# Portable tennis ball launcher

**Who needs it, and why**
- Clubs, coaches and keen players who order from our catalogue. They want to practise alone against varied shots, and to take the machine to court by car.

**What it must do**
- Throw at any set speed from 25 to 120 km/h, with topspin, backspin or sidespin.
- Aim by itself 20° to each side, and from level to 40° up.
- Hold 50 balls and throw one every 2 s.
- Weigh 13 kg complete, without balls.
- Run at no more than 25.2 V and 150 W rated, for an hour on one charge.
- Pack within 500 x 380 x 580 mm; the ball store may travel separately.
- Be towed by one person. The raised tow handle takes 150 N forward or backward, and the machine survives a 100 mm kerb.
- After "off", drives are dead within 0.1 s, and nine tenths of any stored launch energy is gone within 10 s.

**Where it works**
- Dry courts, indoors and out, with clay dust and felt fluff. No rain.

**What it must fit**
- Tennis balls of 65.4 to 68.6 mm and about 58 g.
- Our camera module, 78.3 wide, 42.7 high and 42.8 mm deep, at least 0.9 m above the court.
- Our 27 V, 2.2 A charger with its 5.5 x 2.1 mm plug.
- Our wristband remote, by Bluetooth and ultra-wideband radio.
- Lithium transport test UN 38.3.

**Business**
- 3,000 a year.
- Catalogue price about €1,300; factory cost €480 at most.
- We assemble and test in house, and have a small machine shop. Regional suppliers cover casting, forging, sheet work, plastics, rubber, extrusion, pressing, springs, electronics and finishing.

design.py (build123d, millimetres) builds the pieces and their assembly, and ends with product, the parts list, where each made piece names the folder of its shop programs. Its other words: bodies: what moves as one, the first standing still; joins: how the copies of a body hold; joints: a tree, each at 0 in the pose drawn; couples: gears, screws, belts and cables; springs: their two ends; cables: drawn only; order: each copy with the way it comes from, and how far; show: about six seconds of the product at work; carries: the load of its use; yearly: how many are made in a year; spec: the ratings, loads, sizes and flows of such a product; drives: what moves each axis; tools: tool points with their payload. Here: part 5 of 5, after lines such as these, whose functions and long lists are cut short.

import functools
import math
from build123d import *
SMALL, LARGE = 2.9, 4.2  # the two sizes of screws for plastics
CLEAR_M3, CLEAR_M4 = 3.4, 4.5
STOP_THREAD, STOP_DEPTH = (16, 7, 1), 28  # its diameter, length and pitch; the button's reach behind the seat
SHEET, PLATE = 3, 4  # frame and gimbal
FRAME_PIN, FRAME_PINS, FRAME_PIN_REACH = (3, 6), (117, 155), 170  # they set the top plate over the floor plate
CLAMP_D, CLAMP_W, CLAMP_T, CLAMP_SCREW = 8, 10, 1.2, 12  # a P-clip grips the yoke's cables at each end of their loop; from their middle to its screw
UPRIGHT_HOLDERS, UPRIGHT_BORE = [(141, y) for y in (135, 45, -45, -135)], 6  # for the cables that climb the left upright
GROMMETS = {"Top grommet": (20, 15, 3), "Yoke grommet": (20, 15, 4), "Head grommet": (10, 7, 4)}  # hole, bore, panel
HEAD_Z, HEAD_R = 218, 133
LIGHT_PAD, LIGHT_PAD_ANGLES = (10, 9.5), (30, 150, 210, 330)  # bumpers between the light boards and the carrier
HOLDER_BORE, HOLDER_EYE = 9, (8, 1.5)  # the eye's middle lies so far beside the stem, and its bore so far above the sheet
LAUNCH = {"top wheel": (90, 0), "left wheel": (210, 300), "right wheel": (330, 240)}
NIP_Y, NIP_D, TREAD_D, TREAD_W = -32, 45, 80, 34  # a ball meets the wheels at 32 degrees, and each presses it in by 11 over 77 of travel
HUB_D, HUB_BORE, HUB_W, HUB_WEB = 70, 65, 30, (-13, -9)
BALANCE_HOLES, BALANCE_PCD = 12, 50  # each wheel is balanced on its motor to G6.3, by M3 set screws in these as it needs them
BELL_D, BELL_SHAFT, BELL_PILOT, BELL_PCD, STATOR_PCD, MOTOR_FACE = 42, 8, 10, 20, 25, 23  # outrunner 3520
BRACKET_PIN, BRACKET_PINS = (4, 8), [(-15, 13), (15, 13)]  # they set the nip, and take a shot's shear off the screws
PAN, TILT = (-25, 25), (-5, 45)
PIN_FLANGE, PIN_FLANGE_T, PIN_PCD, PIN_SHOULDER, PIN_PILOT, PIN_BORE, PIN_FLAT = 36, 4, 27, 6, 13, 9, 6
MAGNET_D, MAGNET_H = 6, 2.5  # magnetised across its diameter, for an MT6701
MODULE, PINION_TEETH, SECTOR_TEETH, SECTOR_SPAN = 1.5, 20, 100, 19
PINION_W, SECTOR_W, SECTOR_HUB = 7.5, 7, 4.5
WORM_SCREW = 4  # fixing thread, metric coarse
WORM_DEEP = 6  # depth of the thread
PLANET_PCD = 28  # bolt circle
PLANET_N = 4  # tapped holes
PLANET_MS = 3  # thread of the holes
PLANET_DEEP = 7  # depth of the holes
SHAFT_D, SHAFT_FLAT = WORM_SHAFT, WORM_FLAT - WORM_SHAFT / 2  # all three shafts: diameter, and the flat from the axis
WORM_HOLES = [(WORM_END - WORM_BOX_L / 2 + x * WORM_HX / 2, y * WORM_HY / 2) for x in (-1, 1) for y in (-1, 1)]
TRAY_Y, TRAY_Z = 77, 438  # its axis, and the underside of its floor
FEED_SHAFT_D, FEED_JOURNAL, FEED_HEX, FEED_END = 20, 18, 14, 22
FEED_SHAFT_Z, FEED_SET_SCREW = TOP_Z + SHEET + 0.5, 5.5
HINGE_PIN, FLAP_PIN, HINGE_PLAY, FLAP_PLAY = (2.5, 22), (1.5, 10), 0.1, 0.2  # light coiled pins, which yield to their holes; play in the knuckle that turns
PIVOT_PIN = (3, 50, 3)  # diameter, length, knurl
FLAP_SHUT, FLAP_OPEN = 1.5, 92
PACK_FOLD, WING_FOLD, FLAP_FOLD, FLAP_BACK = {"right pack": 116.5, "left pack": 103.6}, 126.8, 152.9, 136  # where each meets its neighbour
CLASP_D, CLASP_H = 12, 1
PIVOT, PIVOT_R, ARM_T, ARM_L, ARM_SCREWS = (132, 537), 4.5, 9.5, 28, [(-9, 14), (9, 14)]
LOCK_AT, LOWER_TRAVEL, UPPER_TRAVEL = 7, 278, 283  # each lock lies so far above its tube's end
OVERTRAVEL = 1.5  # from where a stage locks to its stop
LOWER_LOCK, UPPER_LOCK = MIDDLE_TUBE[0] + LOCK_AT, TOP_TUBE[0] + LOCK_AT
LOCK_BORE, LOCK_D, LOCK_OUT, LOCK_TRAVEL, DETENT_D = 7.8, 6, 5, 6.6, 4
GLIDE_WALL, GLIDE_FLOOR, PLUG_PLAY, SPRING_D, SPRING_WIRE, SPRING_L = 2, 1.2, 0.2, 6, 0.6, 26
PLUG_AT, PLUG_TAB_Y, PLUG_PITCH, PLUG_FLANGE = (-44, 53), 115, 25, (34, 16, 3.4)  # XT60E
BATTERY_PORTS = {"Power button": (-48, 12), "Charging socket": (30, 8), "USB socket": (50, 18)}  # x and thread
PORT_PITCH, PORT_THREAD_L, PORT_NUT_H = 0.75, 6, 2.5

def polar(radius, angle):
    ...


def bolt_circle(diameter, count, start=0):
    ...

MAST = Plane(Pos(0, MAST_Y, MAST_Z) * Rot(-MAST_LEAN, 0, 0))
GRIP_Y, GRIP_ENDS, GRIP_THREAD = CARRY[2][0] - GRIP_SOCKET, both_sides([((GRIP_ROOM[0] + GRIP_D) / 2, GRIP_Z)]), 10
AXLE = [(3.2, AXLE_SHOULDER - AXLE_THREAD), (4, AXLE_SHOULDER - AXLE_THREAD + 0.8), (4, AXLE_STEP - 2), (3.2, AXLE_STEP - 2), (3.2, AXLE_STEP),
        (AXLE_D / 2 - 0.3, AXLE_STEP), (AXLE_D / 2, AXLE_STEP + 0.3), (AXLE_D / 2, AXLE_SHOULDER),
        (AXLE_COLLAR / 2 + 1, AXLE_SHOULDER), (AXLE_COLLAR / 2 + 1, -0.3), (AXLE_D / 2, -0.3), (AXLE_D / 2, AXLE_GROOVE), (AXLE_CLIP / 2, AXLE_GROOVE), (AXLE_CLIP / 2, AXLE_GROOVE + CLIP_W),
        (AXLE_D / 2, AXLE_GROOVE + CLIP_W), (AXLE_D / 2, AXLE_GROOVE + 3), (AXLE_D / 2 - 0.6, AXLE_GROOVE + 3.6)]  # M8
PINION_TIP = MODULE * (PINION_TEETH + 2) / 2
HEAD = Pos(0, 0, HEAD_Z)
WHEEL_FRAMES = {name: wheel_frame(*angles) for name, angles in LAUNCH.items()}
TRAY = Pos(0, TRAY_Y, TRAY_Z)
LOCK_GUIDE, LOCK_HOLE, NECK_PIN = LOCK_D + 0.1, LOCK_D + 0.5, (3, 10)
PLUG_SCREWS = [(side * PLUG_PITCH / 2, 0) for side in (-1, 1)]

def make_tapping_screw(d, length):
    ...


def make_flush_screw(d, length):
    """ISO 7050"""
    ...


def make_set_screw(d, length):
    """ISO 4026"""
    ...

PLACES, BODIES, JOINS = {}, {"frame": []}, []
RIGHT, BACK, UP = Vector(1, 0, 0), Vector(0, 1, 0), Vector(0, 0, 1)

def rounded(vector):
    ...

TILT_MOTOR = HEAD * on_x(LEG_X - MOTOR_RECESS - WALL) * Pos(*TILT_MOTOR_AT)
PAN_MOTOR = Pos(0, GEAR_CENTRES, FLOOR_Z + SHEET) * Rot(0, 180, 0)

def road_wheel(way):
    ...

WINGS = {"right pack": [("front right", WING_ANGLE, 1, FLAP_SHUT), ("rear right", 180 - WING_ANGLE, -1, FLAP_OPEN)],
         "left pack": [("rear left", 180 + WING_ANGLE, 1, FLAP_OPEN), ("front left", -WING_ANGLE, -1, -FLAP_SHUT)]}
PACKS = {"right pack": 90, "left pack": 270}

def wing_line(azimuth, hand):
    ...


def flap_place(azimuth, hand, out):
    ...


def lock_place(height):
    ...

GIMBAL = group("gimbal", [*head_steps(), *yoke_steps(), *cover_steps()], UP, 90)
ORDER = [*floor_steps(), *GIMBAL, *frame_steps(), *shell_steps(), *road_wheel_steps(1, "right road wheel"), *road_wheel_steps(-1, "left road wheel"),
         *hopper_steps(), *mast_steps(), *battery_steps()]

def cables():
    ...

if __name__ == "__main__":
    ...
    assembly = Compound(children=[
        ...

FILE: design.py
        *[at * piece for piece in [make_tapping_screw(LARGE, 22)] for at in PLACES["Screw 4.2x22"]],  # Screw 4.2x22
        *[at * piece for piece in [make_flush_screw(SMALL, 9.5)] for at in PLACES["Flush screw"]],  # Flush screw
        *[at * piece for piece in [make_set_screw(4, 8)] for at in PLACES["Set screw M4x8"]],  # Set screw M4x8
        *[at * piece for piece in [make_set_screw(5, 6)] for at in PLACES["Set screw M5x6"]],  # Set screw M5x6
    ])


GREY, SLATE, PALE, BLACK = "#85858b plastic", "#2c2c37 plastic", "#97969f plastic", "#17171a plastic"
ANODISED = "#2b2b2d anodised"
SHEET_METAL = ("aluminium 5052-H32", ANODISED)
MADE = {("PC-ABS", GREY): ["Front shell", "Rear shell"],
        ("PC-ABS", SLATE): ["Head cover", "Chin", "Nozzle", "Carry handle", "Mast foot", "Handle front", "Handle rear"],
        ("TPU", SLATE): ["Bay cover"],
        ("PC-ABS V0", SLATE): ["Battery case", "Battery cap"],
        ("ABS", GREY): ["Deck"],
        ("ABS", PALE): ["Tray"],
        ("PA6-GF30", PALE): ["Side panel", "Right wing", "Left wing", "Flap"],
        ("ABS", BLACK): ["Wheel cap"],
        ("ABS", "#3c3c42 plastic"): ["Right chute", "Left chute"],
        ("PP-GF30", SLATE): ["Base"],
        ("PP", "#4f7be0 plastic"): ["Wheel"],
        ("TPU", "black rubber"): ["Tyre", "Tread"],
        ("PA6-GF30", BLACK): ["Left leg", "Right leg", "Bearing tower", "Separator"],
        ("PA6-GF30", GREY): ["Hinge bracket"],
        ("acetal (POM)", PALE): ["Rotor"],
        ("acetal (POM)", BLACK): ["Upper shoe", "Lower shoe", "Upper glide", "Lower glide"],
        ("sintered steel", "blackened steel"): ["Sector"],
        ("PC", "white plastic"): ["Diffuser"],
        SHEET_METAL: ["Floor plate", "Top plate", "Upright", "Yoke plate"],
        ("structural steel S355", "#2b2b2d paint"): ["Carrier", "Motor bracket", "Axle bridge"],
        ("aluminium 6061-T6", "aluminium"): ["Feed shaft", "Magnet cup"],
        ("free-cutting steel 11SMnPb30", "#2b2b2d paint"): ["Launch hub"],
        ("aluminium 6063-T6", ANODISED): ["Top tube", "Middle tube", "Outer tube"],
        ("aluminium 6061-T4", ANODISED): ["Carry grip"],
        ("free-cutting steel 11SMnPb30", "zinc steel"): ["Axle"],
        ("free-cutting steel 11SMnPb30", "blackened steel"): ["Trunnion", "Cable trunnion", "Pan pin", "Lock pin"],
        ("steel C45", "blackened steel"): ["Pinion"],
        ("stainless steel 304", "stainless steel"): ["Lock spring"],
        ("FR4", BLACK): ["Main board", "Radio board", "Driver board", "Junction board", "Encoder board"],
        ("FR4", "white plastic"): ["Light board"]}
PIECES = {name: {"folder": name.lower().replace(" ", "_"), "material": material, "finish": finish} for (material, finish), names in MADE.items() for name in names}


def tapped(d, spots, top, bottom, male=False, pitch=None):
    pitch = pitch or {3: 0.5, 4: 0.7, 5: 0.8, 8: 1.25}[d]
    return [{"male": male, "d": d, "pitch": pitch, "from": [*spot, top], "to": [*spot, bottom]} for spot in spots]


def cross_tapped(d, radius, z, angles=(0,)):
    return [{**tapped(d, [(0, 0)], z, z)[0], "from": rounded((*polar(radius, a), z)), "to": rounded((*polar(SHAFT_FLAT, a), z))} for a in angles]


def port_thread(name):
    return tapped(BATTERY_PORTS[name][1], [(0, 0)], 0, -PORT_THREAD_L, True, PORT_PITCH)


def bought(name, material, finish, grams, **more):
    return {"bought": name, "material": material, "finish": finish, "grams": grams, **more}


PAN_GEARMOTOR, FEED_GEARMOTOR = (f"worm gear motor 24 V {rating}, 58 x 40, shaft 8 mm" for rating in ("60 rpm, 1 N m", "10 rpm, 3.5 N m"))
TILT_GEARMOTOR = "planetary gear motor 36 mm, 24 V, 110 rpm, 1.5 N m"
OUTRUNNER = "brushless outrunner motor 3520, 560 KV, 24 V, 250 W, with Hall sensors, shaft 8 mm in two 688 ball bearings"

PIECES |= {
    **{f"{name} {part}": entry for name, unit in (("Pan", PAN_GEARMOTOR), ("Feeder", FEED_GEARMOTOR)) for part, entry in {
        "gearbox": bought(unit, "zinc alloy", "zinc alloy", 230, threads=tapped(WORM_SCREW, WORM_HOLES, 0, -WORM_DEEP)), "motor": bought(unit, "nickel steel", "nickel", 160),
        "motor tags": bought(unit, "brass", "brass", 0.22), "motor shaft": bought(unit, "steel", "steel", 18.7)}.items()},
    "Tilt gearbox": bought(TILT_GEARMOTOR, "steel", "steel", 182, threads=tapped(PLANET_MS, bolt_circle(PLANET_PCD, PLANET_N, 45), 0, -PLANET_DEEP)),
    "Tilt motor": bought(TILT_GEARMOTOR, "nickel steel", "nickel", 215),
    "Tilt motor shaft": bought(TILT_GEARMOTOR, "steel", "steel", 11),
    "Launch stator": bought(OUTRUNNER, "steel", "copper", 125, threads=tapped(3, bolt_circle(STATOR_PCD, 4, 45), MOTOR_FACE, MOTOR_FACE - 5.5)),
    "Launch bell": bought(OUTRUNNER, "steel", "blackened steel", 80, threads=tapped(3, bolt_circle(BELL_PCD, 4), HUB_WEB[1], HUB_WEB[1] + 5)),
    "Inner ring": {"bought": "BEARING 6902"},
    "Outer ring": {"bought": "BEARING 6902"},
    "Wide inner ring": {"bought": "BEARING 6804"},
    "Wide outer ring": {"bought": "BEARING 6804"},
    "Feed bush": bought("flanged plain bush 18 x 20 x 12, flange 26, plastic", "filled pa6 with solid lubricant", "dark grey plastic", 1.3),
    "Stop post": bought("aluminium round spacer M4 x 12, plain, outside 8", "aluminium", "aluminium", 1.2),
    "Circlip": bought("shaft circlip DIN 471 15 x 1, groove 14.3 x 1.1", "spring steel", "blackened steel", 0.72, flexible=True),
    "Wheel circlip": bought("shaft circlip DIN 471 10 x 1, groove 9.6 x 1.1", "spring steel", "blackened steel", 0.43, flexible=True),
    "Encoder magnet": bought(f"encoder magnet {MAGNET_D} x {MAGNET_H}, N35, diametrically magnetised", "neodymium", "nickel", 0.53),
    "Flap magnet": {"bought": f"MAGNET {CLASP_D}x{CLASP_H}"},
    "Sensor": bought("reflective infrared sensor 5 V, 20 mA, with a three-way plug", "PC", BLACK, 3),
    "Foot": bought("rubber foot 32 x 10 with a moulded-in washer", "rubber", "black rubber", 8),
    "Cells": bought("lithium battery block 6S2P 21700, 21.6 V 8 Ah, 30 A, with balance lead and thermistor for its protection module", "lithium cells", "blue plastic", 850),
    "Battery manager": bought("6S battery protection module 30 A with balancer, button-operated output switch and 0.1 A run line, step-down CC/CV charger from 27 V 2.2 A to 25.2 V, and 5 V 2.4 A outlet", "FR4", BLACK, 40),
    "Battery plug": bought("panel plug XT60E-M with a signal pin, 30 A", "PA6", "yellow plastic", 7, threads=tapped(3, PLUG_SCREWS, 0, PLUG_FLANGE[2])),
    "Battery socket": bought("panel socket XT60E-F with a signal pin, 30 A", "PA6", "yellow plastic", 7, threads=tapped(3, PLUG_SCREWS, 0, -PLUG_FLANGE[2])),
    "Power button": bought("panel button switch 12 mm with green and red lamps, 24 V 0.1 A", "PC", BLACK, 4, threads=port_thread("Power button")),
    "Charging socket": bought("panel DC socket 5.5 x 2.1, 30 V 5 A", "PA6", BLACK, 2, threads=port_thread("Charging socket")),
    "USB socket": bought("panel USB-A socket, 5 V 2.4 A", "PA6", BLACK, 5, threads=port_thread("USB socket")),
    **{f"Panel nut M{d}": bought(f"thin panel nut M{d} x {PORT_PITCH}", "brass", "nickel", round(0.14 * d, 1), threads=tapped(d, [(0, 0)], 0, PORT_NUT_H, pitch=PORT_PITCH)) for _, d in BATTERY_PORTS.values()},
    "Stop button": bought("panel stop button 16 mm with a red 30 mm mushroom head, latching, turned to release, one normally closed contact, 24 V 1 A", "PC", "red plastic", 16,
                          threads=tapped(STOP_THREAD[0], [(0, 0)], 0, -STOP_THREAD[1], True, STOP_THREAD[2])),
    "Panel nut M16": bought("thin panel nut M16 x 1", "brass", "nickel", 2.2, threads=tapped(STOP_THREAD[0], [(0, 0)], 0, PORT_NUT_H, pitch=STOP_THREAD[2])),
    "Clinch nut": {"bought": "CLINCH M4"},
    "Clinch nut M3": {"bought": "CLINCH M3"},
    "Brake resistor": bought("wirewound resistor HS50 in an aluminium case, 1 ohm, 50 W", "aluminium", "#b8963c anodised", 32),
    "Cable clamp": bought(f"nylon P-clip {CLAMP_D} mm, {CLAMP_W} wide, M4", "PA6", BLACK, 0.75, flexible=True),
    "Lock nut M8": {"bought": "ISO7040 M8"},
    "Washer M8": {"bought": "ISO7089 M8"},
    "Washer M10": {"bought": "ISO7089 M10"},
    "Pivot pin": bought(f"knurled hinge pin for plastics {PIVOT_PIN[0]} x {PIVOT_PIN[1]}", "stainless steel 304", "stainless steel", 2.79),
    **{name: bought(f"coiled spring pin ISO 8751 {d} x {length}, light duty", "stainless spring steel 301", "stainless steel", round(0.003 * d * d * length, 2), flexible=True)
       for name, (d, length) in (("Hinge pin", HINGE_PIN), ("Flap pin", FLAP_PIN))},
    "Flush screw": bought(f"countersunk tapping screw ISO 7050 {SMALL} x 9.5", "steel", "zinc steel", 0.45, threads=tapped(SMALL, [(0, 0)], -1.5, -9.5, True, -1.1)),
    **{name: bought(f"slotted spring pin ISO 8752 {d} x {length}, heavy duty, {0.7 * d * d:.1f} kN", "spring steel", "oiled spring steel", round(0.0036 * d * d * length, 2), flexible=True)
       for name, (d, length) in (("Neck pin", NECK_PIN), ("Frame pin", FRAME_PIN), ("Bracket pin", BRACKET_PIN))},
    "Cable sleeve": bought("flanged nylon sleeve 12.5 x 13.5 x 20", "PA6", BLACK, 0.5),
    **{name: bought(f"push-mount cable clip, bundle {bore} mm, for a {CLEAR_M4} mm hole in a {panel} mm panel", "PA6", BLACK, 0.4, flexible=True)
       for name, bore, panel in (("Cable holder", HOLDER_BORE, PLATE), ("Upright holder", UPRIGHT_BORE, SHEET))},
    "Light pad": {"bought": f"FOOT {LIGHT_PAD[0]}x{LIGHT_PAD[1]}"},
    **{name: bought(f"push-in rubber grommet for a {hole} mm hole, {hole} x {bore}, {panel} mm panel", "rubber", "black rubber", round(0.11 * hole, 1)) for name, (hole, bore, panel) in GROMMETS.items()},
    **{name: {"bought": f"{standard} {name.split()[-1]}"} for name in PLACES for start, standard in (("Standoff", "STANDOFF"), ("Screw", "TAPPING"), ("Screw M", "ISO7380"), ("Set screw", "ISO4026")) if name.startswith(start)}}
for name, threads in {**{name: tapped(4, bolt_circle(PIN_PCD, 3), 0, PIN_FLANGE_T) for name in ("Trunnion", "Cable trunnion", "Pan pin")},
                      "Pinion": cross_tapped(4, PINION_TIP, PINION_W / 2), "Feed shaft": cross_tapped(5, FEED_SHAFT_D / 2, FEED_SET_SCREW, (0, 90)),
                      "Carry grip": [{**tapped(4, [(0, 0)], 0, 0)[0], "from": [x, 0, 0], "to": [x, GRIP_THREAD, 0]} for x, _ in GRIP_ENDS],
                      "Launch hub": tapped(3, [rounded(spot) for spot in bolt_circle(BALANCE_PCD, BALANCE_HOLES)], *HUB_WEB), "Axle": tapped(8, [(0, 0)], AXLE[0][1], AXLE[2][1], True)}.items():
    PIECES[name]["threads"] = threads


def joint(name, on, moves, at, axis, kind="hinge", **more):
    return {"name": name, "type": kind, "on": on, "moves": moves, "at": rounded(at), "axis": rounded(axis), **more}


CENTRE = HEAD.position
# The hopper is lifted off to lower the mast, and the battery slides out when its latch is pressed; neither has a joint here
MAST_DOWN = {"upper lock": -LOCK_TRAVEL, "lower lock": -LOCK_TRAVEL, "upper mast": -UPPER_TRAVEL, "lower mast": -LOWER_TRAVEL}
JOINTS = [joint("pan", "frame", "yoke", CENTRE, UP, range=PAN), joint("tilt", "yoke", "head", CENTRE, -RIGHT, range=TILT),
          joint("pan pinion", "frame", "pan pinion", PAN_MOTOR.position, UP), joint("tilt pinion", "yoke", "tilt pinion", TILT_MOTOR.position, -RIGHT),
          *[joint(name, "head", name, CENTRE + frame.origin, (frame.origin + BACK * -NIP_Y).cross(BACK).normalized()) for name, frame in WHEEL_FRAMES.items()],
          joint("feeder", "frame", "rotor", TRAY.position, UP),
          *[joint(name, "frame", name, road_wheel(way).position, RIGHT) for way, name in ((1, "right road wheel"), (-1, "left road wheel"))],
          joint("lower mast", "frame", "middle stage", MAST.origin, MAST.z_dir, "slide", range=[-LOWER_TRAVEL, OVERTRAVEL], holds_by=["Lock pin-2", "Outer tube-1"],
                after={"lower lock": -LOCK_TRAVEL, "upper lock": -LOCK_TRAVEL}),
          joint("upper mast", "middle stage", "top stage", MAST.origin, MAST.z_dir, "slide", range=[-UPPER_TRAVEL, OVERTRAVEL], holds_by=["Lock pin-1", "Middle tube-1"], after={"upper lock": -LOCK_TRAVEL}),
          joint("lower lock", "middle stage", "lower lock", lock_place(LOWER_LOCK).position, RIGHT, "slide", range=[-LOCK_TRAVEL, 0]),
          joint("upper lock", "top stage", "upper lock", lock_place(UPPER_LOCK).position, RIGHT, "slide", range=[-LOCK_TRAVEL, 0])]
folded = {}
for pack, wings in WINGS.items():
    for name, azimuth, hand, out in wings:
        line, flap = Plane(wing_line(azimuth, hand)), Plane(flap_place(azimuth, hand, out))
        first = MAST_DOWN if "rear" in name else {"front left flap": round(FLAP_FOLD - FLAP_SHUT, 1)}
        flap_range = [0 if name == "front left" else round(out - FLAP_BACK, 1), round(FLAP_FOLD + out, 1)]
        JOINTS += [joint(name + " flap", name + " wing", name + " flap", flap.origin, -flap.y_dir, range=flap_range, holds_by="hand", **({} if name == "front left" else {"after": first}))]
        folded |= {**first, name + " flap": flap_range[1]}
        JOINTS += [joint(name + " wing", pack, name + " wing", line.origin, line.y_dir * -hand, range=[0, WING_FOLD], holds_by="hand", after=dict(folded))]
        folded |= {name + " wing": WING_FOLD}
for pack, way in zip(PACKS, (1, -1)):
    JOINTS += [joint(pack, "frame", pack, (way * PIVOT[0], TRAY_Y, PIVOT[1]), BACK * -way, range=[0, PACK_FOLD[pack]], holds_by="hand", after=dict(folded))]
    folded |= {pack: PACK_FOLD[pack]}

RATIO = SECTOR_TEETH / PINION_TEETH

product = {
    "name": "Lumistar tennis ball launcher",
    "yearly": 3000,
    "pieces": PIECES,
    "bodies": BODIES,
    "joins": JOINS,
    "joints": JOINTS,
    "couples": [{"follows": "tilt pinion", "drive": "tilt", "ratio": -RATIO, "between": ["Pinion-1", "Sector-1"]},
                {"follows": "pan pinion", "drive": "pan", "ratio": -RATIO, "between": ["Pinion-2", "Sector-2"]}],
    "springs": [{"copy": f"Lock spring-{k + 1}", "from": [stage, rounded(place.position)], "to": [lock, rounded((place * Pos(0, 0, SPRING_L)).position)]}
                for k, (place, stage, lock) in enumerate(zip(PLACES["Lock spring"], ("top stage", "middle stage"), ("upper lock", "lower lock")))],
    "drives": [{"joint": "pan", "by": ["Pan gearbox-1", "Pan motor shaft-1"], "rated": 4.7, "peak": 9, "speed": 72},
               {"joint": "tilt", "by": ["Tilt gearbox-1", "Tilt motor shaft-1"], "rated": 7, "peak": 14, "speed": 130},
               {"joint": "feeder", "by": ["Feeder gearbox-1", "Feeder motor shaft-1"], "rated": 3.5, "peak": 4, "speed": 60},
               *[{"joint": name, "by": [f"Launch stator-{k + 1}", f"Launch bell-{k + 1}"], "rated": 0.07, "peak": 0.125, "speed": 66000} for k, name in enumerate(LAUNCH)]],
    "tools": [{"on": "Nozzle-1", "at": [0, NIP_Y, HEAD_Z], "payload_kg": 0.058}],
    # Rails: battery 19 to 25.2 V, 5 A rated and 30 A peak. XT60 plugs with a third pin for the run line; fused at 30 A on the main board.
    #   All at their limits, the loads take 3 x 7.5 + 2 x 2.4 + 0.7 + 0.8 for the 5 V rail = 28.8 A.
    #   5 V, 3 A from the main board's converter, for lights and sensors; 3.3 V from that, on the main board for controller and encoders and on the radio board; 12 V and 3.3 V on each driver board.
    # Stop: the pack's button opens its output switch and drops the run line, which alone feeds the coil of the main board's 30 A relay. Within 30 ms that relay takes the head off the rail
    #   and lays it on the 1 ohm brake resistor: controller, feeder, pan and tilt are dead, and the wheels spend their 580 J there, at 18 A or less, down to a fifth of their speed in 7 s.
    #   On the main board the run line passes through the stop button's closed contact, then feeds that coil and the coil of a 10 A relay, which supplies the drivers of feeder, pan and tilt (5.5 A at most).
    #   The coils take 1 W and 0.4 W at 24 V, so 0.06 A of the line's 0.1 A. The controller reads the line behind the button, and after a stop it waits for a new start.
    # Radios: a four-core cable (5 V, return, serial both ways) from the main board up the left upright.
    # Head: a 2.5 mm2 pair and a five-core cable (5 V, light data, return, CAN) run through the left trunnion to the junction board, which ends the bus with 120 ohms.
    #   That cable's return has a 1.5 A resetting fuse. All that crosses the pan joint lies in one loop between two P-clips.
    # Launch motors, limited to 7.5 A each: a driver board each, with its own 10 A fuse, pair and CAN cable from the junction board; three phase wires and a Hall cable each.
    # Pan and tilt motors, limited to 2.4 A: a DRV8871 each on the main board, by a red and black pair. Unpowered, the head comes to rest on its stop post.
    # Feeder motor, limited to 0.7 A: a DRV8870 on the main board, by a red and black pair; the controller reads its shunt, and backs it off at a jam.
    # Pan and tilt encoders, tray sensor (the rotor's index) and ball sensor: inputs of the main board, by three wires each; GH plugs on 3.3 V for the encoders, PH plugs on 5 V for the sensors.
    # Lights, dimmed to 0.9 A in all: three wires each from the junction board, in four-way plugs there, where the CAN cables have three-way ones. No holding brakes and no fan.
    "cables": cables(),
    "carries": [{"on": ["Tray-1"], "newtons": 50}],  # a full hopper
    "order": ORDER,
    "show": [{"light": True, "seconds": 0.5},
             {"move": {"pan": 22, "tilt": 15, "feeder": 72, **{name: 1080 for name in LAUNCH}}, "seconds": 1.5},
             {"move": {"pan": -22, "tilt": 42, "feeder": 144, **{name: 2520 for name in LAUNCH}}, "seconds": 2},
             {"move": {"pan": 0, "tilt": 0, "feeder": 216, **{name: 3960 for name in LAUNCH}}, "seconds": 2}],
    "spec": {"grams": 13000, "volts": 25.2, "watts": 150},
}
